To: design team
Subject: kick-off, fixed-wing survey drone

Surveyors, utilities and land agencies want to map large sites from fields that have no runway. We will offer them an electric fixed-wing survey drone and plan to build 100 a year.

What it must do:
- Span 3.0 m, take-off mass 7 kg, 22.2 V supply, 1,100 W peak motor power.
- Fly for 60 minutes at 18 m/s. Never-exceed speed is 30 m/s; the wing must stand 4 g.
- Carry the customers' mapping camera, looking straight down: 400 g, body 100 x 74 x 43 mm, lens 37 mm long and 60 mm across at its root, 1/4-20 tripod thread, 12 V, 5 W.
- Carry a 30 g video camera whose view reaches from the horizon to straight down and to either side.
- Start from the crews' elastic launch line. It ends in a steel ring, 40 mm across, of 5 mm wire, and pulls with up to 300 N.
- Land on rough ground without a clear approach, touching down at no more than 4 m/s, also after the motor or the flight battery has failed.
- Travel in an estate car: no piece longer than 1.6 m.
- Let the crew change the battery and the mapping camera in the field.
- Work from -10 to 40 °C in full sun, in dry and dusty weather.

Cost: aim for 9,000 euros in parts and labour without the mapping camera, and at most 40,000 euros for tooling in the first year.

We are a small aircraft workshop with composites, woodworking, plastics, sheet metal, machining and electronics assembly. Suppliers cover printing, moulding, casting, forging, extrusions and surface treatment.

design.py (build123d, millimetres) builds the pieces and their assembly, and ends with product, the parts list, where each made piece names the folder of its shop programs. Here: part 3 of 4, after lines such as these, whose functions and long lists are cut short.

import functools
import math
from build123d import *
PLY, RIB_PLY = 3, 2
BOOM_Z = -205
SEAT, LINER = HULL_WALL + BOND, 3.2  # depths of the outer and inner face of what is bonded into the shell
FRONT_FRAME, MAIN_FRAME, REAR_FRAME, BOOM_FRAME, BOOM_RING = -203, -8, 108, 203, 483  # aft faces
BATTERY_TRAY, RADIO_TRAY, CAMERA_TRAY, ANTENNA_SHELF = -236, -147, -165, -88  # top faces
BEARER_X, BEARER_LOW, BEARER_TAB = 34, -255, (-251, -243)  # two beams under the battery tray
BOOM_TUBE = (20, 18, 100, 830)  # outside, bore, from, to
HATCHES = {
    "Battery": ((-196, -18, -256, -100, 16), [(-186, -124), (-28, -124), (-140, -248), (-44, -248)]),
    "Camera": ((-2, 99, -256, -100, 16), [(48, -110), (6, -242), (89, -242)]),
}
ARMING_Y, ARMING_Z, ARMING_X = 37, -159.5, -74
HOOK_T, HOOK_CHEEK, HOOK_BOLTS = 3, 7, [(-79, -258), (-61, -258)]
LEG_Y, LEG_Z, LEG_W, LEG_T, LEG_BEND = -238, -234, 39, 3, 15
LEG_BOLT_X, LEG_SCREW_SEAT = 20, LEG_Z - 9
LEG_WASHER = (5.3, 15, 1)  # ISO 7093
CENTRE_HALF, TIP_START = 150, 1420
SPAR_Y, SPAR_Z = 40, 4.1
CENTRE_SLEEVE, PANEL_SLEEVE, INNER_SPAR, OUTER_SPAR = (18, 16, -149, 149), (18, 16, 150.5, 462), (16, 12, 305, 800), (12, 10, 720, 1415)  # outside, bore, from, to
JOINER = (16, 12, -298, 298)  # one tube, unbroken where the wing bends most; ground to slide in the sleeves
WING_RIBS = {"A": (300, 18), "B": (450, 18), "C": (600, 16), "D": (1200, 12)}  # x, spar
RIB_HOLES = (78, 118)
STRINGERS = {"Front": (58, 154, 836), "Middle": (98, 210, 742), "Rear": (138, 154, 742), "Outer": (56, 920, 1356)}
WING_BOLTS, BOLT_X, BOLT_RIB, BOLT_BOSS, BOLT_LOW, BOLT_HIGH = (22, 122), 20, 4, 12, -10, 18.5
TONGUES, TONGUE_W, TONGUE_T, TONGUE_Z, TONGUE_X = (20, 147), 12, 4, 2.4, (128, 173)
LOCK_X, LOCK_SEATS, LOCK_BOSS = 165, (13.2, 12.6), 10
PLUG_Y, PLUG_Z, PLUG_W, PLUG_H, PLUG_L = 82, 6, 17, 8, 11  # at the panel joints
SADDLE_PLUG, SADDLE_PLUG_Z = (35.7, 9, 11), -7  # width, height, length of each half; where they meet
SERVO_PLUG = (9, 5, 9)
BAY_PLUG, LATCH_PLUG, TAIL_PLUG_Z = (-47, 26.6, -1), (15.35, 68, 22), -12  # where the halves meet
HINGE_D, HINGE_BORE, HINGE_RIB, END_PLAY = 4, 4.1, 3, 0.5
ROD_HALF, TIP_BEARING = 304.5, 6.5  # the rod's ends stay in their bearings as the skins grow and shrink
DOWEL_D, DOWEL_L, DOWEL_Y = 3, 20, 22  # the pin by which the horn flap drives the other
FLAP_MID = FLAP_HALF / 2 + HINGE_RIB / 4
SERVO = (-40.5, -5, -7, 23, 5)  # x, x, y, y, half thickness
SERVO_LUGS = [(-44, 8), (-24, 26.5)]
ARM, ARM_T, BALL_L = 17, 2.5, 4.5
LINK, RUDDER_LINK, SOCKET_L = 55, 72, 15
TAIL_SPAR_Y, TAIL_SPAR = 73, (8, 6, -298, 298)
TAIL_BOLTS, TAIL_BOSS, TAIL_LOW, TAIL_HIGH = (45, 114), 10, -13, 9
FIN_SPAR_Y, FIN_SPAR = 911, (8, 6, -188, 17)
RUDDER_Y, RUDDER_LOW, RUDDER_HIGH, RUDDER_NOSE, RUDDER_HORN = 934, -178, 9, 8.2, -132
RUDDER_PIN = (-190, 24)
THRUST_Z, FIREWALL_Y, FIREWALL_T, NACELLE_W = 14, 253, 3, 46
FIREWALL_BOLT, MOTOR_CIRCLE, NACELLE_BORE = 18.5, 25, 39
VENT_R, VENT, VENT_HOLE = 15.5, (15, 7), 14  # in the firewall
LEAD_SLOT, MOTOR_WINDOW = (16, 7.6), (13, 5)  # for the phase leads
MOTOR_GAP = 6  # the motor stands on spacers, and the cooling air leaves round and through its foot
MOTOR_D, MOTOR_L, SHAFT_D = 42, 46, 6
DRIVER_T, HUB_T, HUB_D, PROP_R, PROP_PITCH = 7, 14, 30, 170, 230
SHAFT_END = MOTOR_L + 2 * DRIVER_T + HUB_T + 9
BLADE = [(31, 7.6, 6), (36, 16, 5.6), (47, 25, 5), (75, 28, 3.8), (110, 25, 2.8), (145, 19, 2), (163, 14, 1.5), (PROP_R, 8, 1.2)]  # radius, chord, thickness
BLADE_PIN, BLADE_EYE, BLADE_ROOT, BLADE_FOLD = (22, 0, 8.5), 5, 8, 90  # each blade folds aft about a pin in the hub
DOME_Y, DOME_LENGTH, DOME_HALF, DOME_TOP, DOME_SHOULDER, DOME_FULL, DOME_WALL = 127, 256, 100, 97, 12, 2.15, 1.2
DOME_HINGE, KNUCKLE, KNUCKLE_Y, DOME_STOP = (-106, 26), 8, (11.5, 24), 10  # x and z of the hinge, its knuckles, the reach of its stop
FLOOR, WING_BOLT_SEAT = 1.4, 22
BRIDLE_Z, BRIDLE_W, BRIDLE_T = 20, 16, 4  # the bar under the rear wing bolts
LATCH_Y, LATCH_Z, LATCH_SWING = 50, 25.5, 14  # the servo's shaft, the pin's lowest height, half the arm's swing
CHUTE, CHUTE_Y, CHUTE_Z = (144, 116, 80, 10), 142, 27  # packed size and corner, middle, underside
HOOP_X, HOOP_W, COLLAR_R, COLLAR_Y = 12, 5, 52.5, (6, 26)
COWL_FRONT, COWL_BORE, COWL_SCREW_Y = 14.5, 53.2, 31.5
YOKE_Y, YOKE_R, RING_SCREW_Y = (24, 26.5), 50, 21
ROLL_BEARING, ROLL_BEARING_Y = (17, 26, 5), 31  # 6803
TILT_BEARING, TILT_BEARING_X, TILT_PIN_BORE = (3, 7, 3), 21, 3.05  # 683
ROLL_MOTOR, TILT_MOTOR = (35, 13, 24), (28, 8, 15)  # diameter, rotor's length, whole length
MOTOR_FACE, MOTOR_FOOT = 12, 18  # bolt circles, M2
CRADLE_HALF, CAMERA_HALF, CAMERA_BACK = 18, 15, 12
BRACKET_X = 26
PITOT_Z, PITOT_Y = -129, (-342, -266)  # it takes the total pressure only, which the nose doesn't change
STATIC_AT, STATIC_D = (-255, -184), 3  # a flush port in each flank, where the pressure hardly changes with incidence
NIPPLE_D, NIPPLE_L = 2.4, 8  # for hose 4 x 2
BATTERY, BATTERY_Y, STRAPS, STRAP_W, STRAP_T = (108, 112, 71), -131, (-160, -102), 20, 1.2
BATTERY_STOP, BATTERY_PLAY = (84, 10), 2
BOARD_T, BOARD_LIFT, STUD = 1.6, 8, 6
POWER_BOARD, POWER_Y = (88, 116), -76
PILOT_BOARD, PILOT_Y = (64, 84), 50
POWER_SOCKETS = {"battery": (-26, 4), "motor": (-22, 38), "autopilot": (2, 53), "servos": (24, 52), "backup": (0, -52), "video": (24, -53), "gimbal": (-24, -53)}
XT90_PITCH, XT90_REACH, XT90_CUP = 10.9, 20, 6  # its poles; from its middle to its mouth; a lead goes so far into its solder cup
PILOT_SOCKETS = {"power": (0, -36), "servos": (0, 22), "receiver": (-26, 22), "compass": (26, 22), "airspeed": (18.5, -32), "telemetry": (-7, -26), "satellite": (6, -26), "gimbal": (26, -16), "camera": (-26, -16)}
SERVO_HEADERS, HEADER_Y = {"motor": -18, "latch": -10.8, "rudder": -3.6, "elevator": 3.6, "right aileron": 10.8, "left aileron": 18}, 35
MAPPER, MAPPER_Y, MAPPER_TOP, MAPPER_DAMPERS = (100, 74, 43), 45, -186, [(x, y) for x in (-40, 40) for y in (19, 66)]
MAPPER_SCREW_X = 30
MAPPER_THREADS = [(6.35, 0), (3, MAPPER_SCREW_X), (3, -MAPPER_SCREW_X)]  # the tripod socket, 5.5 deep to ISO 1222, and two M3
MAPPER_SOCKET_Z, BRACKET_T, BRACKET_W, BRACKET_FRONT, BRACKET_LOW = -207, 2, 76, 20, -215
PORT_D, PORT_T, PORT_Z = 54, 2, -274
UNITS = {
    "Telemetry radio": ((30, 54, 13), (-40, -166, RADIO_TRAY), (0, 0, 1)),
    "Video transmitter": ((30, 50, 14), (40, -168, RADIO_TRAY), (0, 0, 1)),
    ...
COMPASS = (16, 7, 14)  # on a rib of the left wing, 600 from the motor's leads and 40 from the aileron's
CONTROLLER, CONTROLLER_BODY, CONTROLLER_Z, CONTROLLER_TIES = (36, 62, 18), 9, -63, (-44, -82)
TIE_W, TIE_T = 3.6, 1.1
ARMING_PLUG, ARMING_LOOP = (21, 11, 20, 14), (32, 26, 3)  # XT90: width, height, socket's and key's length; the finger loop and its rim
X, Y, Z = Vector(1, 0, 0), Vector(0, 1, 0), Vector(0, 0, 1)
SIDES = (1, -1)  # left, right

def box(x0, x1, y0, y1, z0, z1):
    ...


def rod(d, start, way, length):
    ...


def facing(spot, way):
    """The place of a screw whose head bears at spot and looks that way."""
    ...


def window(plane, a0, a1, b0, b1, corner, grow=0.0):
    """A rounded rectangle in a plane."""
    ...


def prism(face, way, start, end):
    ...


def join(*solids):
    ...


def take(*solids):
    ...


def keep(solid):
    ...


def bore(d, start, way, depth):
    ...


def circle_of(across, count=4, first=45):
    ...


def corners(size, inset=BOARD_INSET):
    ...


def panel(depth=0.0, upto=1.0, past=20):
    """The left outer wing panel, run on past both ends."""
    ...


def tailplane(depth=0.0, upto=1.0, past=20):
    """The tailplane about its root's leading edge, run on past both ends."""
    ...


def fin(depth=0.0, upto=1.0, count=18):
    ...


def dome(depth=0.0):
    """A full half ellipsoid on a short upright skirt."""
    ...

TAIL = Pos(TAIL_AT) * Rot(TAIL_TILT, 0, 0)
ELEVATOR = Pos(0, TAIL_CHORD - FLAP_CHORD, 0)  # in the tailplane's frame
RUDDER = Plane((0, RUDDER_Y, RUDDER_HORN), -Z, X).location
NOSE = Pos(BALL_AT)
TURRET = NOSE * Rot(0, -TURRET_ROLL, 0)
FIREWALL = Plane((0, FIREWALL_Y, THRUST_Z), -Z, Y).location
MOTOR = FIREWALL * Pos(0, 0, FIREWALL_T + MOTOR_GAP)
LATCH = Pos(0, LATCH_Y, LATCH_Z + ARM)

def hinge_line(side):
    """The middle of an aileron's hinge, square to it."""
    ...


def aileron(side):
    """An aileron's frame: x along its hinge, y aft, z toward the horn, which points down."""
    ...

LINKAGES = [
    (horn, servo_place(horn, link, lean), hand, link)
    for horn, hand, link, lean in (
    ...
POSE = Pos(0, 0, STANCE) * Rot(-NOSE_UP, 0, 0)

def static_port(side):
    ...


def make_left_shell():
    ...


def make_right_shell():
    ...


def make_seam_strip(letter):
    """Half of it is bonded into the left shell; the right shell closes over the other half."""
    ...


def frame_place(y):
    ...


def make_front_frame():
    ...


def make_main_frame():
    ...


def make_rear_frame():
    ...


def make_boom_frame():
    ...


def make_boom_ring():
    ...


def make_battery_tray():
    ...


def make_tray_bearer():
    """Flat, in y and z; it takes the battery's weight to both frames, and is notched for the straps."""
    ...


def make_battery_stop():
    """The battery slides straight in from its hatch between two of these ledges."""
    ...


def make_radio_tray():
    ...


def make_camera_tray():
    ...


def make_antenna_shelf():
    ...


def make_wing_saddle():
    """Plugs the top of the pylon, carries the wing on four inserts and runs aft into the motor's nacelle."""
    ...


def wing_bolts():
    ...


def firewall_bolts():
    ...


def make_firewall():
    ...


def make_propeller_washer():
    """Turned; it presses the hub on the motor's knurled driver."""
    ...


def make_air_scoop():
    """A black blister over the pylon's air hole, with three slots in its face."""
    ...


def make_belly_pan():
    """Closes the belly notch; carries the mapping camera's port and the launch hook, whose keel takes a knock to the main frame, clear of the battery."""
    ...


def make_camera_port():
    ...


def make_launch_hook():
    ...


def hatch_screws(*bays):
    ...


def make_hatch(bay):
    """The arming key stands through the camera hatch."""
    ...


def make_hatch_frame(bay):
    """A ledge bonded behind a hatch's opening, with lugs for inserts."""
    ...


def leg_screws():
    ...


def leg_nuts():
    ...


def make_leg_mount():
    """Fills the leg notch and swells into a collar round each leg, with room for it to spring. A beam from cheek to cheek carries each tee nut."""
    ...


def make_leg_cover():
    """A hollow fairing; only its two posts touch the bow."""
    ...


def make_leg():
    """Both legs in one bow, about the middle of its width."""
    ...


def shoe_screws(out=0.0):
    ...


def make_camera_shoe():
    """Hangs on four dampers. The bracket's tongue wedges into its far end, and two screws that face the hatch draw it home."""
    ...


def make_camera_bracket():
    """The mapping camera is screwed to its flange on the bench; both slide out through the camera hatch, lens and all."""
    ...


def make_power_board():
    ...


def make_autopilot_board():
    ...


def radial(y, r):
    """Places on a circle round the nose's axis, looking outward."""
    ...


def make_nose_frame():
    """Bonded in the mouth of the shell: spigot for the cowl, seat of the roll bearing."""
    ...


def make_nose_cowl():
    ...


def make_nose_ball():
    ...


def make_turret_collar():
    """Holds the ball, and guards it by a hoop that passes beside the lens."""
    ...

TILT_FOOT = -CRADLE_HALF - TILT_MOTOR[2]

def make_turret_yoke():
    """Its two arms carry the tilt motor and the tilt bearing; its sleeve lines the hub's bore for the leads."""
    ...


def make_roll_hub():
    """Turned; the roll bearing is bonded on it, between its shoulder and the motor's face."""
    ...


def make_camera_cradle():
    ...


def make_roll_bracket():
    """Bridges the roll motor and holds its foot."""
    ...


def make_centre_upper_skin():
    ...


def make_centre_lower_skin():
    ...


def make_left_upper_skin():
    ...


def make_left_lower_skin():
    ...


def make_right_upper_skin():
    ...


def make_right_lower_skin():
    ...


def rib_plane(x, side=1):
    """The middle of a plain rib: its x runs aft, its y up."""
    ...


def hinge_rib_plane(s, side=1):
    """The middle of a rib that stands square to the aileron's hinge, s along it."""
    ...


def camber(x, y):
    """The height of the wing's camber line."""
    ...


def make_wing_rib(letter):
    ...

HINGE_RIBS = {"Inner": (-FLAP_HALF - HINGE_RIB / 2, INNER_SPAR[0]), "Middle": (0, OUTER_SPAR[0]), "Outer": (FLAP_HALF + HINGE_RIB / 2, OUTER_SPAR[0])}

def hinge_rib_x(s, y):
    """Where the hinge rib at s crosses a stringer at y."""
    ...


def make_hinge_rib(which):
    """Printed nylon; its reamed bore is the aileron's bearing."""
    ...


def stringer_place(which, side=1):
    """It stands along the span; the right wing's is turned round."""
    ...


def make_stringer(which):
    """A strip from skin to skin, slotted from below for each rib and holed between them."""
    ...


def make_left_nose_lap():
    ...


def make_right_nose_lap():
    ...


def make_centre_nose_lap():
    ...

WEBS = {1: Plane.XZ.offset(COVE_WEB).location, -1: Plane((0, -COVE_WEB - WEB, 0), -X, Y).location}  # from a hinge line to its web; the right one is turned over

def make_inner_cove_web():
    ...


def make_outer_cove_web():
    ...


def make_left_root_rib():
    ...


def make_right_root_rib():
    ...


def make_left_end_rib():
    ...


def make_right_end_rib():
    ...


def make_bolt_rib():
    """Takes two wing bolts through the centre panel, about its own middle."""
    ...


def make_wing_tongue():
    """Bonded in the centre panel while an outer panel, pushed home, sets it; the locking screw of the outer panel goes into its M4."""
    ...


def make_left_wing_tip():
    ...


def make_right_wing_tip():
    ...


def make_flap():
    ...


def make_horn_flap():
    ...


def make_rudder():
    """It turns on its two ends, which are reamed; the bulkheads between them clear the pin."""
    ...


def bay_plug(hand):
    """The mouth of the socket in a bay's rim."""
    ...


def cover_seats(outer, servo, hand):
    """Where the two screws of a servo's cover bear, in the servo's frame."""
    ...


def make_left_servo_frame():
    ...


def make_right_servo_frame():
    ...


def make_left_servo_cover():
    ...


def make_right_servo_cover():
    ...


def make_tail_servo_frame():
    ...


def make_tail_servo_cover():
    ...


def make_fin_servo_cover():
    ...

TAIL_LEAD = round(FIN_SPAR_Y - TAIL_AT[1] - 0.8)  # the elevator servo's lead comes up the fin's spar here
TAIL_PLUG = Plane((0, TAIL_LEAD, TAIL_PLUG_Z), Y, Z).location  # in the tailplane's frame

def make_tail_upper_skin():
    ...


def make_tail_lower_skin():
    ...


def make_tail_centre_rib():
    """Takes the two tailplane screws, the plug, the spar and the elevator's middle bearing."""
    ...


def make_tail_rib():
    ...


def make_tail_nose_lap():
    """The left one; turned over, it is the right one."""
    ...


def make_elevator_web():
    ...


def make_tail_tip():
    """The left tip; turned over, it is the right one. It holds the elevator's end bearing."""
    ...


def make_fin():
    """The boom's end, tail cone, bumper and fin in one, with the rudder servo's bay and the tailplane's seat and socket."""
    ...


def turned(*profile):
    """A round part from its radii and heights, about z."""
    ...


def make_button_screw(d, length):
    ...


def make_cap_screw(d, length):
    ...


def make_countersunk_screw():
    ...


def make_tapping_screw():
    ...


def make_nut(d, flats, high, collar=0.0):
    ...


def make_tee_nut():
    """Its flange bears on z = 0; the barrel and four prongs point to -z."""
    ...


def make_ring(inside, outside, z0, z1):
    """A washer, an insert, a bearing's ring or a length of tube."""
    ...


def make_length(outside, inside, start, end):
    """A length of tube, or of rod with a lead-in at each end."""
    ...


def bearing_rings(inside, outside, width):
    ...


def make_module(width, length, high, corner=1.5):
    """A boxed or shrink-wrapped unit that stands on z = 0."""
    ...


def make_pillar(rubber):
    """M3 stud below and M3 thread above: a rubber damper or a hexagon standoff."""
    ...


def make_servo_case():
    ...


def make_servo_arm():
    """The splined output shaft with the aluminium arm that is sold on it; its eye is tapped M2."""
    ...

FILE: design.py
def make_link_socket():
    """About its ball's centre; the shank points along +y."""
    with BuildPart() as socket:
        Cylinder(3.5, 2.6)
        join(rod(3.8, (0, 4.5, 0), Y, SOCKET_L - 4.5), box(-1.7, 1.7, 2, 6, -1.2, 1.2))
        Sphere(2.45, mode=Mode.SUBTRACT)
        bore(2, (0, SOCKET_L, 0), -Y, 9)
    return socket.part


def make_motor_stator():
    """Foot with four M3 on a 25 circle and four windows, bearing tube and wound core."""
    with BuildPart() as stator:
        add(turned((3.05, 0), (MOTOR_D / 2 - 2, 0), (MOTOR_D / 2, 2), (MOTOR_D / 2, 7), (7, 7), (7, 11), (17.5, 11), (17.5, 37), (6, 37), (6, 40), (3.05, 40)))
        for a, b in circle_of(MOTOR_CIRCLE):
            bore(3, (a, b, 0), Z, 7)
        with BuildSketch():
            with PolarLocations(VENT_R, 4):
                SlotOverall(*MOTOR_WINDOW, rotation=90)
        extrude(amount=7, mode=Mode.SUBTRACT)
    return stator.part


def make_motor_rotor():
    """The vented bell with its knurled propeller driver, and the shaft, which ends in M6."""
    seat, end = MOTOR_L + DRIVER_T, SHAFT_END
    driver = [(8, MOTOR_L), (8, seat - 5), (12, seat - 3), (12, seat), (3, seat)]
    with BuildPart() as rotor:
        add(turned((0, 0.5), (3, 0.5), (3, 40.1), (18, 40.1), (18, 7.5), (MOTOR_D / 2, 7.5), (MOTOR_D / 2, MOTOR_L - 4), (MOTOR_D / 2 - 4, MOTOR_L), *driver, (3, end), (0, end)))
        for a, b in circle_of(27, 6):
            bore(6.5, (a, b, 40), Z, MOTOR_L - 40)
    return rotor.part


def make_propeller():
    """The hub, about z, with a fork and a pin for each blade. Thrust presses the blade on the fork's floor."""
    r, _, z = BLADE_PIN
    with BuildPart() as hub:
        Cylinder(HUB_D / 2, HUB_T, align=(Align.CENTER, Align.CENTER, Align.MIN))
        with PolarLocations(0, 3):
            add(prism(window(Plane.XY, 5, r + 6, -7.5, 7.5, 2), Z, 0, HUB_T))
            take(box(r - BLADE_EYE - 0.1, r + 7, -BLADE_ROOT / 2 - 0.1, BLADE_ROOT / 2 + 0.1, z - BLADE_EYE - 0.05, HUB_T))
            join(rod(3, (r, -7, z), Y, 14))
        bore(SHAFT_D + 0.05, (0, 0, 0), Z, HUB_T)
    return hub.part


def make_propeller_blade():
    """It lies along +x of the hub. Its pitch is left-handed: turning forward about z, it blows toward +z and tightens the nut."""
    pin, sections = Vector(BLADE_PIN), []
    for r, chord, thick in BLADE:
        twist = min(math.degrees(math.atan(PROP_PITCH / (2 * math.pi * r))), 38)
        sections.append(Plane((r, 0, pin.Z), Y, X) * Rot(0, 0, -twist) * Wire([Edge.make_ellipse(chord / 2, thick / 2, start_angle=a, end_angle=a + 180) for a in (0, 180)]))
    with BuildPart() as blade:
        with BuildSketch(Plane.XZ):
            with Locations((pin.X, pin.Z)):
                Circle(BLADE_EYE)
                Rectangle(BLADE[0][0] + 0.2 - pin.X, 2 * BLADE_EYE, align=(Align.MIN, Align.CENTER))
                Circle(1.55, mode=Mode.SUBTRACT)
        extrude(amount=BLADE_ROOT / 2, both=True)
        join(Solid.make_loft(sections))
    return blade.part


def make_gimbal_rotor(d, length, whole):
    """Its face is on z = 0, with four M2; the hollow shaft runs up into the stator."""
    with BuildPart() as rotor:
        add(turned((2.3, 0), (9.6, 0), (9.6, 1), (d / 2 - 1, 1), (d / 2, 2), (d / 2, length), (3.5, length), (3.5, whole - 0.5), (2.3, whole - 0.5)))
        for a, b in circle_of(MOTOR_FACE):
            bore(2, (a, b, 0), Z, 5)
    return rotor.part


def make_gimbal_stator(d, length, whole):
    with BuildPart() as stator:
        add(turned((3.55, length + 0.1), (d / 2 - 1, length + 0.1), (d / 2 - 1, length + 0.8), (d / 2, length + 0.8), (d / 2, whole - 1), (d / 2 - 1, whole), (3.55, whole)))
        for a, b in circle_of(MOTOR_FOOT):
            bore(2, (a, b, whole), -Z, 4.5)
    return stator.part


def make_nose_camera():
    with BuildPart() as camera:
        join(box(-CAMERA_HALF + 2.2, CAMERA_HALF - 2.2, -14, CAMERA_BACK, -13, 13))
        fillet(camera.edges().filter_by(Axis.Y), 2)
        join(rod(14, (0, -14, 0), -Y, 10), rod(17, (0, -24, 0), -Y, 12))
        bore(13, (0, -36, 0), Y, 1.5)
        for z in (-8, 8):
            bore(2, (0, CAMERA_BACK, z), -Y, 5)
    return camera.part


def make_mapping_camera():
    """Its back is on z = 0 and it looks down."""
    with BuildPart() as camera:
        Box(*MAPPER, align=(Align.CENTER, Align.CENTER, Align.MAX))
        fillet(camera.edges().filter_by(Axis.Z), 5)
        join(rod(60, (0, 0, -MAPPER[2]), -Z, 8), rod(54, (0, 0, -MAPPER[2]), -Z, 37))
        bore(40, (0, 0, -MAPPER[2] - 37), Z, 3)
        for d, x in MAPPER_THREADS:
            bore(d, (x, MAPPER[1] / 2, MAPPER_SOCKET_Z - MAPPER_TOP), -Y, 5.5)
    return camera.part


def make_strap(across, high, width, thick):
    """A band round a unit that stands on z = 0, and round the plywood under it."""
    with BuildPart() as strap:
        with BuildSketch(Plane.XZ):
            with Locations((0, (high - PLY) / 2)):
                RectangleRounded(across + 2 * thick, high + PLY + 2 * thick, 1.5)
                Rectangle(across, high + PLY, mode=Mode.SUBTRACT)
        extrude(amount=width / 2, both=True)
    return strap.part


def make_speed_controller():
    width, length, high = CONTROLLER
    with BuildPart() as controller:
        Box(width, length, CONTROLLER_BODY, align=(Align.CENTER, Align.CENTER, Align.MIN))
        with GridLocations((width - 1.2) / 8, 1, 9, 1):
            Box(1.2, length, high, align=(Align.CENTER, Align.CENTER, Align.MIN))
    return controller.part


def make_parachute():
    """The bag is packed to the shape of the dome."""
    with BuildPart() as bag:
        join(Pos(0, CHUTE_Y, CHUTE_Z) * make_module(*CHUTE))
        keep(dome(7))
    return bag.part


def make_plug_half(width, high, length, male):
    """A keyed plug or its socket; they meet on z = 0, and each body lies toward -z."""
    with BuildPart() as half:
        join(box(-width / 2, width / 2, -high / 2, high / 2, -length, 0))
        gap = 0.05 * male
        nose = box(-width / 2 + 1.5 + gap, width / 2 - 1.5 - gap, -high / 2 + 1.5 + gap, high / 2 - 1.5 - gap, 0, 6 if male else -6.2)
        join(nose.chamfer(0.7, None, nose.edges().group_by(Axis.Z)[-1])) if male else take(nose)
    return half.part


def make_arming_key():
    """A finger goes through its loop, which stands clear of the hatch."""
    (width, high, _, length), (long, wide, rim) = ARMING_PLUG, ARMING_LOOP
    with BuildPart() as key:
        add(make_plug_half(width, high, length, True))
        with BuildSketch(Plane.XZ):
            with Locations((0, rim + 1 - length - long / 2)):
                SlotOverall(long, wide, rotation=90)
                SlotOverall(long - 2 * rim, wide - 2 * rim, rotation=90, mode=Mode.SUBTRACT)
        extrude(amount=rim, both=True)
    return key.part


def make_pitot_tube():
    """Its mouth is coned, so that it reads true at 25 degrees to the stream."""
    length = PITOT_Y[1] - PITOT_Y[0]
    return turned((0.7, -NIPPLE_L), (NIPPLE_D / 2, -NIPPLE_L), (NIPPLE_D / 2, 0), (2, 0), (2, length), (1.7, length), (0.7, length - 4))


def make_static_port():
    """Its face is on z = 0, flush with the shell; its flange is bonded inside."""
    seat, back = -SEAT - 0.1, -SEAT - 1.1
    return turned((0.5, back - NIPPLE_L), (NIPPLE_D / 2, back - NIPPLE_L), (NIPPLE_D / 2, back), (4, back), (4, seat), (STATIC_D / 2, seat), (STATIC_D / 2, 0), (0.5, 0))


# ======== Places of the copies, in the aircraft's frame
HERE, OVER = Location(), Rot(180, 0, 0)
AILERONS = {side: aileron(side) for side in SIDES}
SERVOS = [(servo, hand) for _, servo, hand, _ in LINKAGES] + [(LATCH, 1)]
ARMS = [servo * Rot(0, 0, 90 - 90 * hand) for servo, hand in SERVOS[:4]] + [LATCH * Rot(180 - LATCH_SWING, 0, 0)]
ROLL_FACE = ROLL_BEARING_Y + ROLL_BEARING[2]
ROLL_ROTOR, ROLL_STATOR = (place * facing((0, ROLL_FACE, 0), Y) for place in (TURRET, NOSE))
TILT_DRIVE = TURRET * facing((-CRADLE_HALF, 0, 0), -X)
DOME_PIN = Plane((DOME_HINGE[0], DOME_Y, DOME_HINGE[1]), X, -Y).location
ARMING = Plane((ARMING_X, ARMING_Y, ARMING_Z), Y, -X).location
CONTROLLER_AT = Plane((0, MAIN_FRAME - PLY, CONTROLLER_Z), X, -Y).location
SERVO_SOCKETS = [servo * bay_plug(hand) for servo, hand in SERVOS[:4]] + [Plane(LATCH_PLUG, Y, Z).location, TAIL * TAIL_PLUG]
COMPASS_AT = Vector(WING_RIBS["C"][0] - RIB_PLY / 2, RIB_HOLES[1], camber(WING_RIBS["C"][0], RIB_HOLES[1]))
PILLARS = [Pos(x, POWER_Y + y, RADIO_TRAY) for x, y in corners(POWER_BOARD)] + [Pos(x, PILOT_Y + y, CAMERA_TRAY) for x, y in corners(PILOT_BOARD)] + [Pos(x, y, CAMERA_TRAY - PLY) * OVER for x, y in MAPPER_DAMPERS]
CARBON = {
    "Boom tube": BOOM_TUBE,
    "Centre sleeve": CENTRE_SLEEVE,
    "Joiner": JOINER,
    "Panel sleeve": PANEL_SLEEVE,
    "Inner spar": INNER_SPAR,
    "Outer spar": OUTER_SPAR,
    "Torque rod": (HINGE_D, 2.5, -ROD_HALF, ROD_HALF),
    "Tail spar": TAIL_SPAR,
    "Fin spar": FIN_SPAR,
    "Rudder pin": (HINGE_D, 0, *RUDDER_PIN),
}


def at(place, piece):
    return POSE * place * piece


def each(places, piece):
    return [at(place, piece) for place in places]


def carbon(name):
    return make_length(*CARBON[name])


def insert(d, length):
    return make_ring(d, d + 1, -length, 0)


def unit(name):
    size, spot, way = UNITS[name]
    return at(Plane(spot, X, way).location, make_module(*size))

def eye(place, hand, out=0.0):
    """The eye of an arm or horn, looking to the side that its ball is on."""
    return place * Pos(0, 0, ARM) * Rot(0, 90 * hand, 0) * Pos(0, 0, ARM_T / 2 + out)


def link_ends(servo, hand, link):
    """The centres of a pushrod's balls, each looking at the other along y."""
    near = eye(servo, hand, BALL_L / 2)
    return near, near * Pos(0, link, 0) * Rot(0, 0, 180)


def pushrod(servo, hand, link):
    return at(link_ends(servo, hand, link)[0] * facing((0, SOCKET_L / 2, 0), -Y), make_ring(0, 2, SOCKET_L - link, 0))


def on_circle(place, across, z):
    return [place * Pos(a, b, z) for a, b in circle_of(across)]


# ======== Words for the product
def point(place, *spot):
    return [round(v, 3) for v in (POSE * place * Pos(*spot or (0, 0, 0))).position]


def way(place, direction):
    return [round(v, 5) for v in (POSE * place * Pos(direction)).position - (POSE * place).position]


def named(name, *numbers):
    return [f"{name}-{n}" for n in numbers]


def run(name, first, count):
    return named(name, *range(first, first + count))


def made(material, finish, *names):
    return {name: {"folder": name.lower().replace(" ", "_"), "material": material, "finish": finish} for name in names}


def bought(what, finish, grams, *threads, **more):
    return {"bought": what, "finish": finish, "grams": grams, **({"threads": list(threads)} if threads else {}), **more}


def thread(d, start, end, male=False):
    return {"male": male, "d": d, "pitch": {2: 0.4, 3: 0.5, 5: 0.8, 6: 1, 6.35: 1.27}[d], "from": list(start), "to": list(end)}


def tapped(d, across, z0, z1):
    return [thread(d, (a, b, z0), (a, b, z1)) for a, b in circle_of(across)]


def carbon_stock(outside, inside, start, end):
    section = f"tube {outside} x {inside}" if inside else f"rod {outside}"
    return bought(f"carbon fibre {section}, {end - start:g} long", "#1c1c1e plastic", round(1.55e-3 * math.pi / 4 * (outside**2 - inside**2) * (end - start), 1), material="carbon fibre")


def joined(how, firsts, seconds):
    return [[a, b, how] for a in firsts for b in seconds]


def hinge(name, on, moves, place, axis, **more):
    return {"name": name, "type": "hinge", "on": on, "moves": moves, "at": point(place), "axis": way(place, axis), **more}


def put(copies, direction=None, travel=30, place=HERE, **more):
    copies = [copies] if isinstance(copies, str) else copies
    return {"put": copies, **({} if direction is None else {"from": way(place, direction), "travel": travel}), **more}


def one_by_one(copies, places, travel=15):
    return [put(copy, Z, travel, place) for copy, place in zip(copies, places)]


def group(name, *steps):
    return {"group": name, "steps": list(steps)}


def cable(d, colour, *stops):
    """stops: body, place, point and direction."""
    return {"d": d, "finish": f"{colour} rubber", "through": [[body, point(place, *spot), way(place, Vector(direction).normalized())] for body, place, spot, direction in stops]}


def servo_lead(*stops):
    """Ground, 6 V and pulse, side by side."""
    across = lambda direction: Vector(direction).cross(Vector(0.6, 0.1, 0.8)).normalized()
    return [cable(1.1, colour, *[(body, place, Vector(spot) + across(direction) * shift, direction) for body, place, spot, direction in stops]) for shift, colour in SERVO_WIRES]


def fixed(*stops, place=HERE):
    return [("airframe", place, spot, direction) for spot, direction in stops]


SERVO_WIRES = [(-1.15, "brown"), (0, "red"), (1.15, "orange")]
SURFACES = ["left aileron", "right aileron", "elevator", "rudder"]
THROWS = [[-20, 12], [-20, 12], [-20, 20], [-25, 25]]
WINGS = [(1, "Left", 1), (-1, "Right", 2)]  # side, name, number of its copies
SHELLS = ["Left shell-1", "Right shell-1"]
FRAMES = ["Front frame-1", "Main frame-1", "Rear frame-1", "Boom frame-1", "Boom ring-1"]
CENTRE_SKINS, TAIL_SKINS = (named(f"{limb} upper skin", 1) + named(f"{limb} lower skin", 1) for limb in ("Centre", "Tail"))


def panel_joins(side, name, n):
    skins, root, end = [f"{name} upper skin-1", f"{name} lower skin-1"], f"{name} root rib-1", f"{name} end rib-1"
    inside = [root, *[f"{name} {piece}-1" for piece in ("servo frame", "wing tip", "nose lap")], f"Inner cove web-{n}", f"Outer cove web-{n}"]
    inside += [f"Rib {k}-{n}" for k in WING_RIBS] + [f"{k} hinge rib-{n}" for k in HINGE_RIBS] + [f"{k} stringer-{n}" for k in STRINGERS]
    return [
        *joined("glue", skins, inside),
        [*skins, "glue"],
        *joined("glue", [f"Panel sleeve-{n}"], [root, f"Inner spar-{n}"]),
        [f"Inner spar-{n}", f"Outer spar-{n}", "glue"],
        [root, f"Wing plug-{n}", "glue"],
        [f"{name} servo frame-1", f"Servo socket-{n}", "glue"],
        *joined("glue", [end, f"Bolt rib-{n}"], CENTRE_SKINS),
        *joined("glue", [f"Bolt rib-{n}"], ["Centre sleeve-1", "Saddle plug-1"]),
        *joined("glue", [end], [f"Wing socket-{n}", *run("Wing tongue", 2 * n - 1, 2)]),
    ]


def servo_steps(k, cover):
    """The lead's socket, a servo with its plug and the cover go into their bay."""
    (servo, hand), n = SERVOS[k], k + 1
    return [
        put(f"Servo socket-{n}", path=[way(servo, X * hand * 10), way(servo, Z * 30)]),
        put([f"Servo case-{n}", f"Servo arm-{n}"], Z, 30, servo),
        put(f"Servo plug-{n}", path=[way(servo, X * hand * 7), way(servo, Z * 30)]),
        put(run("Servo screw", 2 * k + 1, 2), Z, 20, servo),
        put(cover, Z, 25, servo),
        put(run("Cover screw", 2 * k + 1, 2), Z, 12, servo),
    ]


def flap_steps(n, place, side, rod_from):
    """The flaps are bonded on their dowel on a flat bench. The rod goes in dry, and lines up the bearings while the skins cure."""
    return [
        group(f"flaps {n}", put(f"Horn flap-{n}"), put(f"Drive dowel-{n}", -X * side, 12, place), put(f"Flap-{n}", -X * side, 12, place)),
        put(f"@flaps {n}", Y, 60, place),
        put(f"Torque rod-{n}", rod_from, 690, place),
    ]


def pushrod_steps(k, rod_name):
    _, servo, hand, link = LINKAGES[k]
    (near, _), n = link_ends(servo, hand, link), k + 1
    ends = [[f"Link socket-{m}", f"Link ball-{m}"] for m in (2 * n - 1, 2 * n)]
    return [
        group(f"pushrod {n}", put(rod_name), put(ends[0], -Y, 12, near), put(ends[1], Y, 12, near)),
        put(f"@pushrod {n}", Z, 10, near),
        put([f"Arm screw-{n}", f"Horn screw-{n}"], Z, 14, near),
        put(f"Horn nut-{n}", -Z, 6, near),
    ]


def panel_steps(side, name, n):
    """Each tube is wetted with epoxy on its outside only, and pushed into the next up to a stop on the bench."""
    out = X * side
    return group(
        f"{name.lower()} panel",
        put(f"Panel sleeve-{n}"),
        put(f"{name} root rib-1", -out, 25),
        put(f"Wing plug-{n}", -out, 15),
        put(f"Rib A-{n}", out, 180),
        put(f"Rib B-{n}", out, 30),
        put(f"Inner spar-{n}", out, 170),
        put(f"Rib C-{n}", out, 220),
        *[put("Compass-1", -out, 10)] * (side > 0),
        put(f"Inner hinge rib-{n}", out, 70),
        put(f"Outer spar-{n}", out, 90),
        put(f"Middle hinge rib-{n}", out, 390),
        put(f"Rib D-{n}", out, 240),
        put(f"Outer hinge rib-{n}", out, 90),
        put([f"{k} stringer-{n}" for k in STRINGERS], Z),
        put(f"{name} lower skin-1", -Z),
        put([f"Inner cove web-{n}", f"Outer cove web-{n}", f"{name} servo frame-1", f"{name} nose lap-1"], Z),
        *flap_steps(n, AILERONS[side], side, -out),
        put(f"{name} upper skin-1", Z),
        put(f"{name} wing tip-1", out, 20),
        *servo_steps(n - 1, f"{name} servo cover-1"),
        *pushrod_steps(n - 1, f"Pushrod-{n}"),
    )


def harness():
    """Each lead from plug to plug."""
    up, down, aft, fore = Z, -Z, Y, -Y
    power_top, pilot_top = RADIO_TRAY + BOARD_LIFT + BOARD_T, CAMERA_TRAY + BOARD_LIFT + BOARD_T
    power = lambda name, x=0, y=0: Vector(POWER_SOCKETS[name][0] + x, POWER_Y + POWER_SOCKETS[name][1] + y, power_top + 5.5)
    pilot = lambda name: (PILOT_SOCKETS[name][0], PILOT_Y + PILOT_SOCKETS[name][1], pilot_top + 4)
    header = lambda name: (SERVO_HEADERS[name], PILOT_Y + HEADER_Y, pilot_top + 6)
    controller = lambda x: (x, MAIN_FRAME - PLY - CONTROLLER_BODY / 2, CONTROLLER_Z - CONTROLLER[1] / 2)
    lead = lambda d, colour, *stops: cable(d, colour, *fixed(*stops))
    leads, pole, long = [], XT90_PITCH / 2, SERVO_PLUG[2]

    # the battery's leads stay in its own bay, and plug in just behind the hatch
    for shift, x, colour in ((pole, -14, "red"), (-pole, -24, "black")):
        mouth = power("battery", -XT90_REACH, shift)
        leads.append(lead(4.5, colour, ((x, BATTERY_Y + BATTERY[1] / 2, -190), aft), ((-42, -52 + shift, -188), -X), ((-74, mouth.Y + 4, -153), (0, -0.3, 1)), (mouth - X * 10, X), (mouth + X * XT90_CUP, X)))
    leads += [
        lead(4.5, "red", (power("motor", pole, XT90_REACH), aft), ((-19, 10, -137), (-0.3, 1, -0.2)), ((-54, 32, ARMING_Z + 2), (-1, 0, -0.3))),
        lead(4.5, "red", ((-54, 42, ARMING_Z + 2), (1, 0, 0.3)), ((-30, 44, -134), (0.5, 0, 1)), ((-12, 22, -110), (0.2, -1, 0.1)), ((-9.5, 0, -110), fore), (controller(-9.5), up)),
        lead(4.5, "black", (power("motor", -pole, XT90_REACH), aft), ((-32, 0, -136), aft), ((-25, 16, -122), (0.56, 0, 0.83)), ((-15, 0, -110), fore), (controller(-14.5), up)),
    ]
    for x, colour in ((-4.1, "red"), (0, "yellow"), (4.1, "black")):
        rise = [(controller(x), down), ((x, -1, -108), aft), ((x, 44, -84), (0, 1, 0.8)), ((x, 110, -47), (0, 1, 0.2)), ((x, 174, -44), (0, 1, 0.2)), ((x, 202, -21), (0, 0.5, 1)), ((x, 211, -5), (0, 0.8, 1))]
        leads.append(lead(4, colour, *rise, ((x, 228, 1.5), (0, 1, -0.1)), ((x, FIREWALL_Y - 5, THRUST_Z - VENT_R), aft), ((x, MOTOR.position.Y + 11, THRUST_Z - VENT_R), aft)))

    # up the pylon to the saddle's socket, and from its plug on through the wing
    below, above = (SADDLE_PLUG_Z + side * SADDLE_PLUG[2] for side in (-1, 1))
    to_saddle = lambda start, x: fixed((start, up), ((x, PLUG_Y, -80), up), ((x, PLUG_Y, below), up))
    across = lambda x, side, y: fixed(((x, y, above), up), ((side * BOLT_X, y, 10), X * side), ((side * (CENTRE_HALF - PLUG_L), y, PLUG_Z), X * side))
    ribs = lambda side, y, letters: fixed(*[((side * x, y, camber(x, y)), X * side) for x, _ in map(WING_RIBS.get, letters)])
    into = lambda socket: fixed(((0, 0, -long - 12), Z), ((0, 0, -long), Z), place=socket)
    for (side, name, _), socket in zip(WINGS, SERVO_SOCKETS):
        out, y = X * side, RIB_HOLES[0]
        leads += servo_lead(*to_saddle(header(f"{name.lower()} aileron"), side * 14.5)) + servo_lead(*across(side * 14.5, side, PLUG_Y - 2))
        leads += servo_lead(*fixed(((side * (CENTRE_HALF + PLUG_L), y, PLUG_Z), out)), *ribs(side, y, "ABC"), *fixed(((side * hinge_rib_x(HINGE_RIBS["Inner"][0], y), y, 4.8), out)), *into(socket))
    in_panel = fixed(((CENTRE_HALF + PLUG_L, PLUG_Y + 3, PLUG_Z), X), ((STRINGERS["Middle"][1], RIB_HOLES[1], 5), X)) + ribs(1, RIB_HOLES[1], "AB") + fixed((COMPASS_AT - X * COMPASS[2], X))
    leads += [cable(1.2, "grey", *stops) for stops in (to_saddle(pilot("compass"), 10), across(10, 1, PLUG_Y + 2), in_panel)]
    leads += servo_lead(*to_saddle(header("latch"), -10))
    leads += servo_lead(*fixed(((-10, PLUG_Y, above), up), ((-3, 76, 9), (1, -1, -0.2)), ((8, 69, 6), X), (Vector(LATCH_PLUG) - Z * long, up)))
    leads += servo_lead(*fixed((Vector(LATCH_PLUG) + Z * long, up)), *fixed(((SERVO[1], 18, 2), -X), place=LATCH))

    boom = lambda name, x: fixed((header(name), up), ((x, 91, pilot_top + 15), aft), ((x, 97, pilot_top + 6), down), ((x, 95, -191), down), ((x, 105, BOOM_Z + 2), aft), ((x, BOOM_TUBE[3] - 4, BOOM_Z + 2), aft))
    leads += servo_lead(*boom("rudder", -3), *fixed(((0, 838, -191), up), ((0, 838, -170), up), ((0, 840, -92), up), ((0, 866, -56), aft)), *into(SERVO_SOCKETS[3])[1:])
    leads += servo_lead(*boom("elevator", 3), *fixed(((0, 896, -208), aft), ((0, FIN_SPAR_Y, -194), up), ((0, FIN_SPAR_Y, FIN_SPAR[3] - 10), up)), *into(SERVO_SOCKETS[5])[1:])
    in_tail = fixed(((0, TAIL_LEAD, TAIL_PLUG_Z + long), up), ((6, TAIL_LEAD, 2), X), ((46, TAIL_SPAR_Y, 6.8), (0.7, 1, 0)), ((66, 106, 1), (0.6, 1, -0.1)), place=TAIL)
    leads += servo_lead(*in_tail, *into(SERVO_SOCKETS[2]))
    for servo, hand in SERVOS[:4]:
        x, y, z = BAY_PLUG
        leads += [cable(1.1, colour, *fixed(((hand * (x + long), y, z + shift), X * hand), ((hand * (x + long + 4), SERVO[3], z + shift), -Y), place=servo)) for shift, colour in SERVO_WIRES]
    leads += servo_lead(*fixed((header("motor"), up), ((-8, 62, -116), (0.4, -1, 0.2)), ((12, 4, -106), fore), (controller(12), up)))

    leads += [
        lead(4.5, "white", (power("servos"), up), ((24, -7, -115), aft), ((12, 48, -122), (-0.3, 1, -0.3)), (pilot("servos"), down)),
        lead(3.5, "white", (power("autopilot"), up), ((2, -7, -118), aft), (pilot("power"), down)),
        lead(3, "red", ((0, -154, RADIO_TRAY + 16), up), ((0, -141, -119), aft), (power("backup"), down)),
        lead(2.5, "red", ((34, -152, RADIO_TRAY + 14), up), ((29, -140, -121), (-0.4, 1, 0)), (power("video"), down)),
        lead(2.5, "red", ((-18, -210, -133), -X), ((-35, -200, -133), aft), ((-22, -150, -122), (0, 1, 0.1)), (power("gimbal"), down)),
        lead(2.5, "grey", ((0, -150, ANTENNA_SHELF + 6), aft), ((30, -70, -104), (0.2, 1, -0.1)), ((32, -9, -106), aft), ((15, 20, -132), (-1, 0.6, -0.8)), (pilot("satellite"), down)),
        lead(2.5, "grey", ((-40, -150, RADIO_TRAY + 13), up), ((-38, -130, -116), aft), ((-6, -40, -120), (0.1, 1, 0)), ((-5, 4, -122), aft), (pilot("telemetry"), down)),
        lead(2.5, "grey", ((-9, REAR_FRAME - PLY - 4.5, -118), -X), ((-27, 86, -122), fore), (pilot("receiver"), down)),
        lead(2.5, "grey", ((0, FRONT_FRAME + 10, -103), aft), ((36, -100, -114), (0.1, 1, -0.1)), ((38, -9, -130), aft), ((25, 10, -137), (-0.7, 1, -0.2)), (pilot("airspeed"), down)),
        lead(2.5, "grey", ((18, -210, -126), X), ((33, -200, -126), aft), ((44, -130, -116), aft), ((44, -9, -118), aft), ((31, 24, -130), (-0.5, 1, -0.8)), (pilot("gimbal"), down)),
        lead(2.5, "yellow", ((18, -210, -133), X), ((38, -204, -131), (0.4, 1, 0.3)), ((46, -190, -123), (0.3, 1, 0)), ((48, -180, RADIO_TRAY + 14), down)),
        # the mapping camera's plug faces its hatch
        lead(2.5, "grey", (pilot("camera"), up), ((-22, 46, -141), aft), ((-44, 66, -146), (-1, 0.2, -0.2)), ((-65, 68, -170), down), ((-MAPPER[0] / 2, 68, -198), X)),
        cable(2.5, "black", *fixed(((8, -210, -146), down), ((8, -232, -158), fore)), *fixed(((8, ROLL_FACE + 19, 15.6), down), place=NOSE)),
    ]
    # hoses: total pressure from the pitot tube, and static pressure from both flanks
    nipples = FRONT_FRAME + 10
    leads.append(lead(4, "white", ((0, PITOT_Y[1] + NIPPLE_L, PITOT_Z), aft), ((37, -205, -119), aft), ((22, -176, -111), -X), ((4, nipples, -110), fore)))
    for side in SIDES:
        port = fixed(((0, 0, -SEAT - 1.1 - NIPPLE_L), -Z), place=static_port(side))
        leads.append(cable(4, "white", *port, *fixed(((side * 40, -246, -158), (0, 0.5, 1)), ((side * 43, -205, -122), (0, 1, 0.2)), ((side * 24, -170, -117), -X * side), ((side * 4, nipples, -118), fore))))
    # the parachute's bridle
    bar, reach, under = WING_BOLTS[1], BRIDLE_W / 2, BRIDLE_Z - 1.1
    leads.append(lead(2, "white", ((0, bar + reach + 7, CHUTE_Z), down), ((0, bar + reach, under), fore), ((0, bar - reach, under), fore), ((0, bar - reach - 7, CHUTE_Z), up)))

    # two fine bundles go through the hollow roll motor: one to the tilt motor, one on through that to the camera
    for z, body, end in ((1, "turret", (TILT_FOOT, 0, 2)), (-1, "camera", (2.2 - CAMERA_HALF, 0, -1))):
        way_in = fixed(((-6 + 2 * z, -210, -146), down), ((-4 + 2 * z, -218, -175), (0, -0.5, -1))) + fixed(((0, ROLL_FACE + 34, z), fore), ((0, ROLL_FACE + 10, z), fore), place=NOSE)
        in_turret = [((0, YOKE_Y[0] + 2, z), fore), ((-5, 21, z), -X), ((TILT_FOOT - 1, 19, z), (-1, -0.3, 0)), ((TILT_FOOT - 10, 8, z), fore), ((TILT_FOOT - 3, 0, z), X)]
        leads.append(cable(1.5, "black", *way_in, *[("turret", TURRET, *stop) for stop in in_turret[: 4 + (z < 0)]], (body, TURRET, end, X)))
    return leads


if __name__ == "__main__":
    spars = [facing((0, SPAR_Y, SPAR_Z), X * side) for side in SIDES]
    plain_ribs = {k: [rib_plane(x, side).location * Pos(0, 0, -RIB_PLY / 2) for side in SIDES] for k, (x, _) in WING_RIBS.items()}
    hinge_ribs = {k: [hinge_rib_plane(s, side).location * Pos(0, 0, -HINGE_RIB / 2) for side in SIDES] for k, (s, _) in HINGE_RIBS.items()}
    webs = [hinge_line(side) * WEBS[side] for side in SIDES]
    locks = [Pos(side * LOCK_X, y, top) for side in SIDES for y, top in zip(TONGUES, LOCK_SEATS)]
    flap_hinges = [*AILERONS.values(), TAIL * ELEVATOR]
    left_seats = cover_seats(panel(), *SERVOS[0])
    seats = [left_seats, [Vector(-p.X, p.Y, p.Z) for p in left_seats], cover_seats(TAIL * tailplane(), *SERVOS[2]), cover_seats(fin(), *SERVOS[3])]
    links = [end for _, servo, hand, link in LINKAGES for end in link_ends(servo, hand, link)]
    cowl_screws, collar_screws = [NOSE * p for p in radial(COWL_SCREW_Y, COWL_BORE + 2)], [TURRET * p for p in radial(RING_SCREW_Y, COLLAR_R - 0.2)]
    hub = MOTOR * Pos(0, 0, MOTOR_L + DRIVER_T)
    blades = [hub * Rot(0, 0, turn) for turn in (0, 120, 240)]
    saddle_plug = Pos(0, PLUG_Y, SADDLE_PLUG_Z)
    stringers = {k: [stringer_place(k, side) for side in SIDES] for k in STRINGERS}
    roll_rings, tilt_rings = bearing_rings(*ROLL_BEARING), bearing_rings(*TILT_BEARING)
    m2x6, m3x6, m3x8, tapping = make_cap_screw(2, 6), make_button_screw(3, 6), make_button_screw(3, 8), make_tapping_screw()

    assembly = Compound(
        children=[
            at(HERE, make_left_shell()),  # Left shell
            at(HERE, make_right_shell()),  # Right shell
            at(HERE, make_seam_strip("A")),  # Seam strip A
            at(HERE, make_seam_strip("B")),  # Seam strip B
            at(HERE, make_seam_strip("C")),  # Seam strip C
            at(HERE, make_seam_strip("D")),  # Seam strip D
            at(HERE, make_seam_strip("E")),  # Seam strip E
            at(HERE, make_seam_strip("F")),  # Seam strip F
            at(HERE, make_seam_strip("G")),  # Seam strip G
            at(HERE, make_seam_strip("H")),  # Seam strip H
            *each(map(static_port, SIDES), make_static_port()),  # Static port
            at(frame_place(FRONT_FRAME), make_front_frame()),  # Front frame
            at(frame_place(MAIN_FRAME), make_main_frame()),  # Main frame
            at(frame_place(REAR_FRAME), make_rear_frame()),  # Rear frame
            at(frame_place(BOOM_FRAME), make_boom_frame()),  # Boom frame
            at(frame_place(BOOM_RING), make_boom_ring()),  # Boom ring
            at(facing((0, 0, BOOM_Z), Y), carbon("Boom tube")),  # Boom tube
            at(Pos(0, 0, BATTERY_TRAY - PLY), make_battery_tray()),  # Battery tray
            *each([Plane.YZ.offset(side * BEARER_X - PLY / 2).location for side in SIDES], make_tray_bearer()),  # Tray bearer
            *each([Pos(0, BATTERY_Y + side * ((BATTERY[1] + BATTERY_STOP[1]) / 2 + BATTERY_PLAY), BATTERY_TRAY) for side in SIDES], make_battery_stop()),  # Battery stop
            at(Pos(0, 0, RADIO_TRAY - PLY), make_radio_tray()),  # Radio tray
            at(Pos(0, 0, CAMERA_TRAY - PLY), make_camera_tray()),  # Camera tray
            at(Pos(0, 0, ANTENNA_SHELF - PLY), make_antenna_shelf()),  # Antenna shelf
            at(HERE, make_wing_saddle()),  # Wing saddle
            *each([Pos(x, y, BOLT_LOW) for x, y in wing_bolts()], insert(5, 8)),  # Wing insert
            at(HERE, make_air_scoop()),  # Air scoop
            at(HERE, make_belly_pan()),  # Belly pan
            at(Pos(0, MAPPER_Y, PORT_Z), make_camera_port()),  # Camera port
            at(Plane.YZ.offset(-HOOK_T / 2).location, make_launch_hook()),  # Launch hook
            *each([facing((HOOK_CHEEK, y, z), X) for y, z in HOOK_BOLTS], make_button_screw(3, 20)),  # Hook screw
            *each([facing((-HOOK_CHEEK, y, z), -X) for y, z in HOOK_BOLTS], make_nut(3, 5.5, 2.4, 1.6)),  # Hook nut
            at(HERE, make_hatch_frame("Battery")),  # Battery hatch frame
            at(HERE, make_hatch("Battery")),  # Battery hatch
            at(HERE, make_hatch_frame("Camera")),  # Camera hatch frame
            at(HERE, make_hatch("Camera")),  # Camera hatch
            *each([p * Pos(0, 0, -SEAT - 0.1) for p in hatch_screws(*HATCHES)], insert(3, 5)),  # Hatch insert
            *each(hatch_screws(*HATCHES), m3x6),  # Hatch screw
            at(HERE, make_leg_mount()),  # Leg mount
            at(Pos(0, LEG_Y), make_leg()),  # Leg
            at(HERE, make_leg_cover()),  # Leg cover
            *each(leg_nuts(), make_tee_nut()),  # Leg nut
            *each([Pos(x, y, LEG_SCREW_SEAT) for x, y in leg_screws()], make_ring(*LEG_WASHER[:2], 0, LEG_WASHER[2])),  # Leg washer
            *each([Pos(x, y, LEG_SCREW_SEAT) * OVER for x, y in leg_screws()], make_button_screw(5, 30)),  # Leg screw
            at(Pos(0, BATTERY_Y, BATTERY_TRAY), make_module(*BATTERY, 1)),  # Flight battery
            *each([Pos(0, y, BATTERY_TRAY) for y in STRAPS], make_strap(BATTERY[0], BATTERY[2], STRAP_W, STRAP_T)),  # Battery strap
            *each(PILLARS[:4], make_pillar(False)),  # Standoff
            *each(PILLARS[4:], make_pillar(True)),  # Damper
            *each([p * Pos(0, 0, -PLY) * OVER for p in PILLARS], make_nut(3, 5.5, 2.4)),  # Tray nut
            *each([p * Pos(0, 0, BOARD_LIFT + BOARD_T) for p in PILLARS[:4]], m3x6),  # Mounting screw
            *each([p * Pos(0, 0, BOARD_LIFT + BOARD_T) for p in PILLARS[4:]], make_button_screw(3, 4)),  # Damper screw
            at(Pos(0, POWER_Y, RADIO_TRAY + BOARD_LIFT), make_power_board()),  # Power board
            at(Pos(0, PILOT_Y, CAMERA_TRAY + BOARD_LIFT), make_autopilot_board()),  # Autopilot board
            at(HERE, make_camera_shoe()),  # Camera shoe
            *each(shoe_screws(), insert(3, 5)),  # Shoe insert
            *each(shoe_screws(BRACKET_T), m3x8),  # Shoe screw
            at(HERE, make_camera_bracket()),  # Camera bracket
            at(Pos(0, MAPPER_Y, MAPPER_TOP), make_mapping_camera()),  # Mapping camera
            at(facing((0, MAPPER_Y + MAPPER[1] / 2 + BRACKET_T, MAPPER_SOCKET_Z), Y), make_cap_screw(6.35, 6.35)),  # Tripod screw
            *each([facing((side * MAPPER_SCREW_X, MAPPER_Y + MAPPER[1] / 2 + BRACKET_T, MAPPER_SOCKET_Z), Y) for side in SIDES], m3x6),  # Camera screw
            unit("Telemetry radio"),  # Telemetry radio
            unit("Video transmitter"),  # Video transmitter
            unit("Backup battery"),  # Backup battery
            unit("Control receiver"),  # Control receiver
            unit("Airspeed sensor"),  # Airspeed sensor
            unit("Satellite receiver"),  # Satellite receiver
            unit("Gimbal controller"),  # Gimbal controller
            at(Plane(COMPASS_AT, Y, -X).location, make_module(*COMPASS, 1)),  # Compass
            at(CONTROLLER_AT, make_speed_controller()),  # Speed controller
            *each([CONTROLLER_AT * Pos(0, z - CONTROLLER_Z) for z in CONTROLLER_TIES], make_strap(CONTROLLER[0], CONTROLLER[2], TIE_W, TIE_T)),  # Controller tie
            at(ARMING, make_plug_half(*ARMING_PLUG[:3], False)),  # Arming socket
            at(ARMING * OVER, make_arming_key()),  # Arming key
            at(FIREWALL, make_firewall()),  # Firewall
            *each([FIREWALL * Pos(a, b) for a, b in firewall_bolts()], insert(3, 5)),  # Firewall insert
            *each([FIREWALL * Pos(a, b, FIREWALL_T) for a, b in firewall_bolts()], m3x8),  # Firewall screw
            *each(on_circle(FIREWALL, MOTOR_CIRCLE, FIREWALL_T), make_ring(3.2, 6, 0, MOTOR_GAP)),  # Motor spacer
            at(MOTOR, make_motor_stator()),  # Motor stator
            at(MOTOR, make_motor_rotor()),  # Motor rotor
            *each(on_circle(FIREWALL * OVER, MOTOR_CIRCLE, 0), make_cap_screw(3, 14)),  # Motor screw
            at(hub * Pos(0, 0, HUB_T), make_propeller_washer()),  # Propeller washer
            at(hub, make_propeller()),  # Propeller
            *each(blades, make_propeller_blade()),  # Propeller blade
            at(hub * Pos(0, 0, HUB_T + DRIVER_T), make_nut(SHAFT_D, 10, 5.2, 1.8)),  # Propeller nut
            at(NOSE, make_nose_frame()),  # Nose frame
            at(NOSE, make_nose_cowl()),  # Nose cowl
            *each([p * Pos(0, 0, -2.2) for p in cowl_screws], insert(3, 5)),  # Cowl insert
            *each(cowl_screws, m3x6),  # Cowl screw
            at(facing((0, PITOT_Y[1], PITOT_Z), -Y), make_pitot_tube()),  # Pitot tube
            at(NOSE, make_roll_bracket()),  # Roll bracket
            *each([NOSE * facing((side * BRACKET_X, ROLL_FACE, 0), Y) for side in SIDES], insert(3, 5)),  # Bracket insert
            *each([NOSE * facing((side * BRACKET_X, ROLL_FACE + 3, 0), Y) for side in SIDES], make_cap_screw(3, 8)),  # Bracket screw
            at(ROLL_STATOR, make_gimbal_stator(*ROLL_MOTOR)),  # Roll stator
            at(ROLL_ROTOR, make_gimbal_rotor(*ROLL_MOTOR)),  # Roll rotor
            *each(on_circle(ROLL_STATOR, MOTOR_FOOT, ROLL_MOTOR[2] + 3) + on_circle(TILT_DRIVE, MOTOR_FOOT, TILT_MOTOR[2] + 3), m2x6),  # Stator screw
            at(ROLL_ROTOR * OVER, make_roll_hub()),  # Roll hub
            *each(on_circle(ROLL_ROTOR * OVER, MOTOR_FACE, ROLL_FACE - YOKE_Y[0]), make_cap_screw(2, 16)),  # Yoke screw
            at(NOSE * facing((0, ROLL_BEARING_Y, 0), Y), roll_rings[1]),  # Roll bearing outer
            at(TURRET * facing((0, ROLL_BEARING_Y, 0), Y), roll_rings[0]),  # Roll bearing inner
            at(TURRET, make_turret_yoke()),  # Turret yoke
            at(TURRET, make_turret_collar()),  # Turret collar
            at(TURRET, make_nose_ball()),  # Nose ball
            *each([TURRET * p for p in radial(RING_SCREW_Y, YOKE_R - 0.1)], insert(3, 5)),  # Collar insert
            *each(collar_screws, make_countersunk_screw()),  # Collar screw
            at(TILT_DRIVE, make_gimbal_stator(*TILT_MOTOR)),  # Tilt stator
            at(TILT_DRIVE, make_gimbal_rotor(*TILT_MOTOR)),  # Tilt rotor
            at(TURRET * facing((TILT_BEARING_X, 0, 0), X), tilt_rings[1]),  # Tilt bearing outer
            at(TURRET * facing((TILT_BEARING_X, 0, 0), X), tilt_rings[0]),  # Tilt bearing inner
            at(TURRET * facing((TILT_BEARING_X + TILT_BEARING[2], 0, 0), -X), make_ring(0, TILT_BEARING[0], 0, 10)),  # Tilt pin
            at(TURRET, make_camera_cradle()),  # Camera cradle
            at(TURRET, make_nose_camera()),  # Nose camera
            *each(on_circle(TILT_DRIVE * OVER, MOTOR_FACE, 3) + [TURRET * facing((0, CAMERA_BACK + 2.5, z), Y) for z in (-8, 8)], m2x6),  # Cradle screw
            at(HERE, make_centre_upper_skin()),  # Centre upper skin
            at(HERE, make_centre_lower_skin()),  # Centre lower skin
            at(HERE, make_centre_nose_lap()),  # Centre nose lap
            at(stringer_place("Centre front"), make_stringer("Centre front")),  # Centre front stringer
            at(stringer_place("Centre rear"), make_stringer("Centre rear")),  # Centre rear stringer
            at(saddle_plug, make_plug_half(*SADDLE_PLUG, False)),  # Saddle socket
            at(saddle_plug * OVER, make_plug_half(*SADDLE_PLUG, True)),  # Saddle plug
            at(spars[0], carbon("Centre sleeve")),  # Centre sleeve
            at(spars[0], carbon("Joiner")),  # Joiner
            *each([Pos(side * BOLT_X, 0, 0) for side in SIDES], make_bolt_rib()),  # Bolt rib
            at(HERE, make_left_end_rib()),  # Left end rib
            at(HERE, make_right_end_rib()),  # Right end rib
            *each([Pos(0, y, TONGUE_Z) * Rot(0, 0, 90 - 90 * side) for side in SIDES for y in TONGUES], make_wing_tongue()),  # Wing tongue
            *each([Plane((side * CENTRE_HALF, PLUG_Y, PLUG_Z), Y, X * side).location for side in SIDES], make_plug_half(PLUG_W, PLUG_H, PLUG_L, False)),  # Wing socket
            *each([Plane((side * CENTRE_HALF, PLUG_Y, PLUG_Z), Y, -X * side).location for side in SIDES], make_plug_half(PLUG_W, PLUG_H, PLUG_L, True)),  # Wing plug
            *each([Pos(x, y, WING_BOLT_SEAT if y == WING_BOLTS[0] else BRIDLE_Z + BRIDLE_T) for x, y in wing_bolts()], make_button_screw(5, 40)),  # Wing bolt
            *each(locks, make_ring(4.3, 9, 0, 0.8)),  # Panel washer
            *each([p * Pos(0, 0, 0.8) for p in locks], make_button_screw(4, 12)),  # Panel screw
            at(HERE, make_left_upper_skin()),  # Left upper skin
            at(HERE, make_left_lower_skin()),  # Left lower skin
            at(HERE, make_right_upper_skin()),  # Right upper skin
            at(HERE, make_right_lower_skin()),  # Right lower skin
            at(HERE, make_left_nose_lap()),  # Left nose lap
            at(HERE, make_right_nose_lap()),  # Right nose lap
            *each(stringers["Front"], make_stringer("Front")),  # Front stringer
            *each(stringers["Middle"], make_stringer("Middle")),  # Middle stringer
            *each(stringers["Rear"], make_stringer("Rear")),  # Rear stringer

            *each(stringers["Outer"], make_stringer("Outer")),  # Outer stringer
            *each(spars, carbon("Panel sleeve")),  # Panel sleeve
            *each(spars, carbon("Inner spar")),  # Inner spar
            *each(spars, carbon("Outer spar")),  # Outer spar
            at(HERE, make_left_root_rib()),  # Left root rib
            at(HERE, make_right_root_rib()),  # Right root rib
            *each(plain_ribs["A"], make_wing_rib("A")),  # Rib A
            *each(plain_ribs["B"], make_wing_rib("B")),  # Rib B
            *each(plain_ribs["C"], make_wing_rib("C")),  # Rib C
            *each(plain_ribs["D"], make_wing_rib("D")),  # Rib D
            *each(hinge_ribs["Inner"], make_hinge_rib("Inner")),  # Inner hinge rib
            *each(hinge_ribs["Middle"], make_hinge_rib("Middle")),  # Middle hinge rib
            *each(hinge_ribs["Outer"], make_hinge_rib("Outer")),  # Outer hinge rib
            *each(webs, make_inner_cove_web()),  # Inner cove web
            *each(webs, make_outer_cove_web()),  # Outer cove web
            at(HERE, make_left_wing_tip()),  # Left wing tip
            at(HERE, make_right_wing_tip()),  # Right wing tip
            at(SERVOS[0][0], make_left_servo_frame()),  # Left servo frame
            at(SERVOS[1][0], make_right_servo_frame()),  # Right servo frame
            at(SERVOS[0][0], make_left_servo_cover()),  # Left servo cover
            at(SERVOS[1][0], make_right_servo_cover()),  # Right servo cover
            at(HERE, make_fin()),  # Fin
            at(Pos(0, FIN_SPAR_Y), carbon("Fin spar")),  # Fin spar
            at(Pos(0, RUDDER_Y), carbon("Rudder pin")),  # Rudder pin
            at(RUDDER, make_rudder()),  # Rudder
            at(SERVOS[3][0], make_fin_servo_cover()),  # Fin servo cover
            *each([TAIL * Pos(0, y, TAIL_LOW) for y in TAIL_BOLTS], insert(4, 8)),  # Tail insert
            *each([TAIL * Pos(0, y, TAIL_HIGH) for y in TAIL_BOLTS], make_button_screw(4, 30)),  # Tail screw
            at(TAIL, make_tail_upper_skin()),  # Tail upper skin
            at(TAIL, make_tail_lower_skin()),  # Tail lower skin
            *each([TAIL, TAIL * Rot(0, 180, 0)], make_tail_nose_lap()),  # Tail nose lap
            at(SERVO_SOCKETS[5], make_plug_half(*SERVO_PLUG, False)),  # Tail socket
            at(SERVO_SOCKETS[5] * OVER, make_plug_half(*SERVO_PLUG, True)),  # Tail plug
            at(TAIL * facing((0, TAIL_SPAR_Y, 0), X), carbon("Tail spar")),  # Tail spar
            at(TAIL, make_tail_centre_rib()),  # Tail centre rib
            at(TAIL * rib_plane(FLAP_MID + RIB_PLY / 2, -1).location, make_tail_rib()),  # Tail rib
            *each([TAIL * ELEVATOR * WEBS[side] for side in SIDES], make_elevator_web()),  # Elevator web
            *each([TAIL, TAIL * Rot(0, 180, 0)], make_tail_tip()),  # Tail tip
            at(SERVOS[2][0], make_tail_servo_frame()),  # Tail servo frame
            at(SERVOS[2][0], make_tail_servo_cover()),  # Tail servo cover
            *each([p * Rot(0, 90, 0) for p in flap_hinges], carbon("Torque rod")),  # Torque rod
            *each([horn for horn, *_ in LINKAGES[:3]], make_horn_flap()),  # Horn flap
            *each([p * Pos(-side * FLAP_MID, 0, 0) for p, side in zip(flap_hinges, (1, -1, 1))], make_flap()),  # Flap
            *each([p * facing((-DOWEL_L / 2, DOWEL_Y, 0), X) for p in flap_hinges], make_length(DOWEL_D, 0, 0, DOWEL_L)),  # Drive dowel
            *each([servo * Rot(0, 90 - 90 * hand, 0) for servo, hand in SERVOS], make_servo_case()),  # Servo case
            *each(ARMS, make_servo_arm()),  # Servo arm
            *each(SERVO_SOCKETS[:5], make_plug_half(*SERVO_PLUG, False)),  # Servo socket
            *each([p * OVER for p in SERVO_SOCKETS[:5]], make_plug_half(*SERVO_PLUG, True)),  # Servo plug
            *each([servo * Pos(hand * x, y, 1) for servo, hand in SERVOS for x, y in SERVO_LUGS], tapping),  # Servo screw
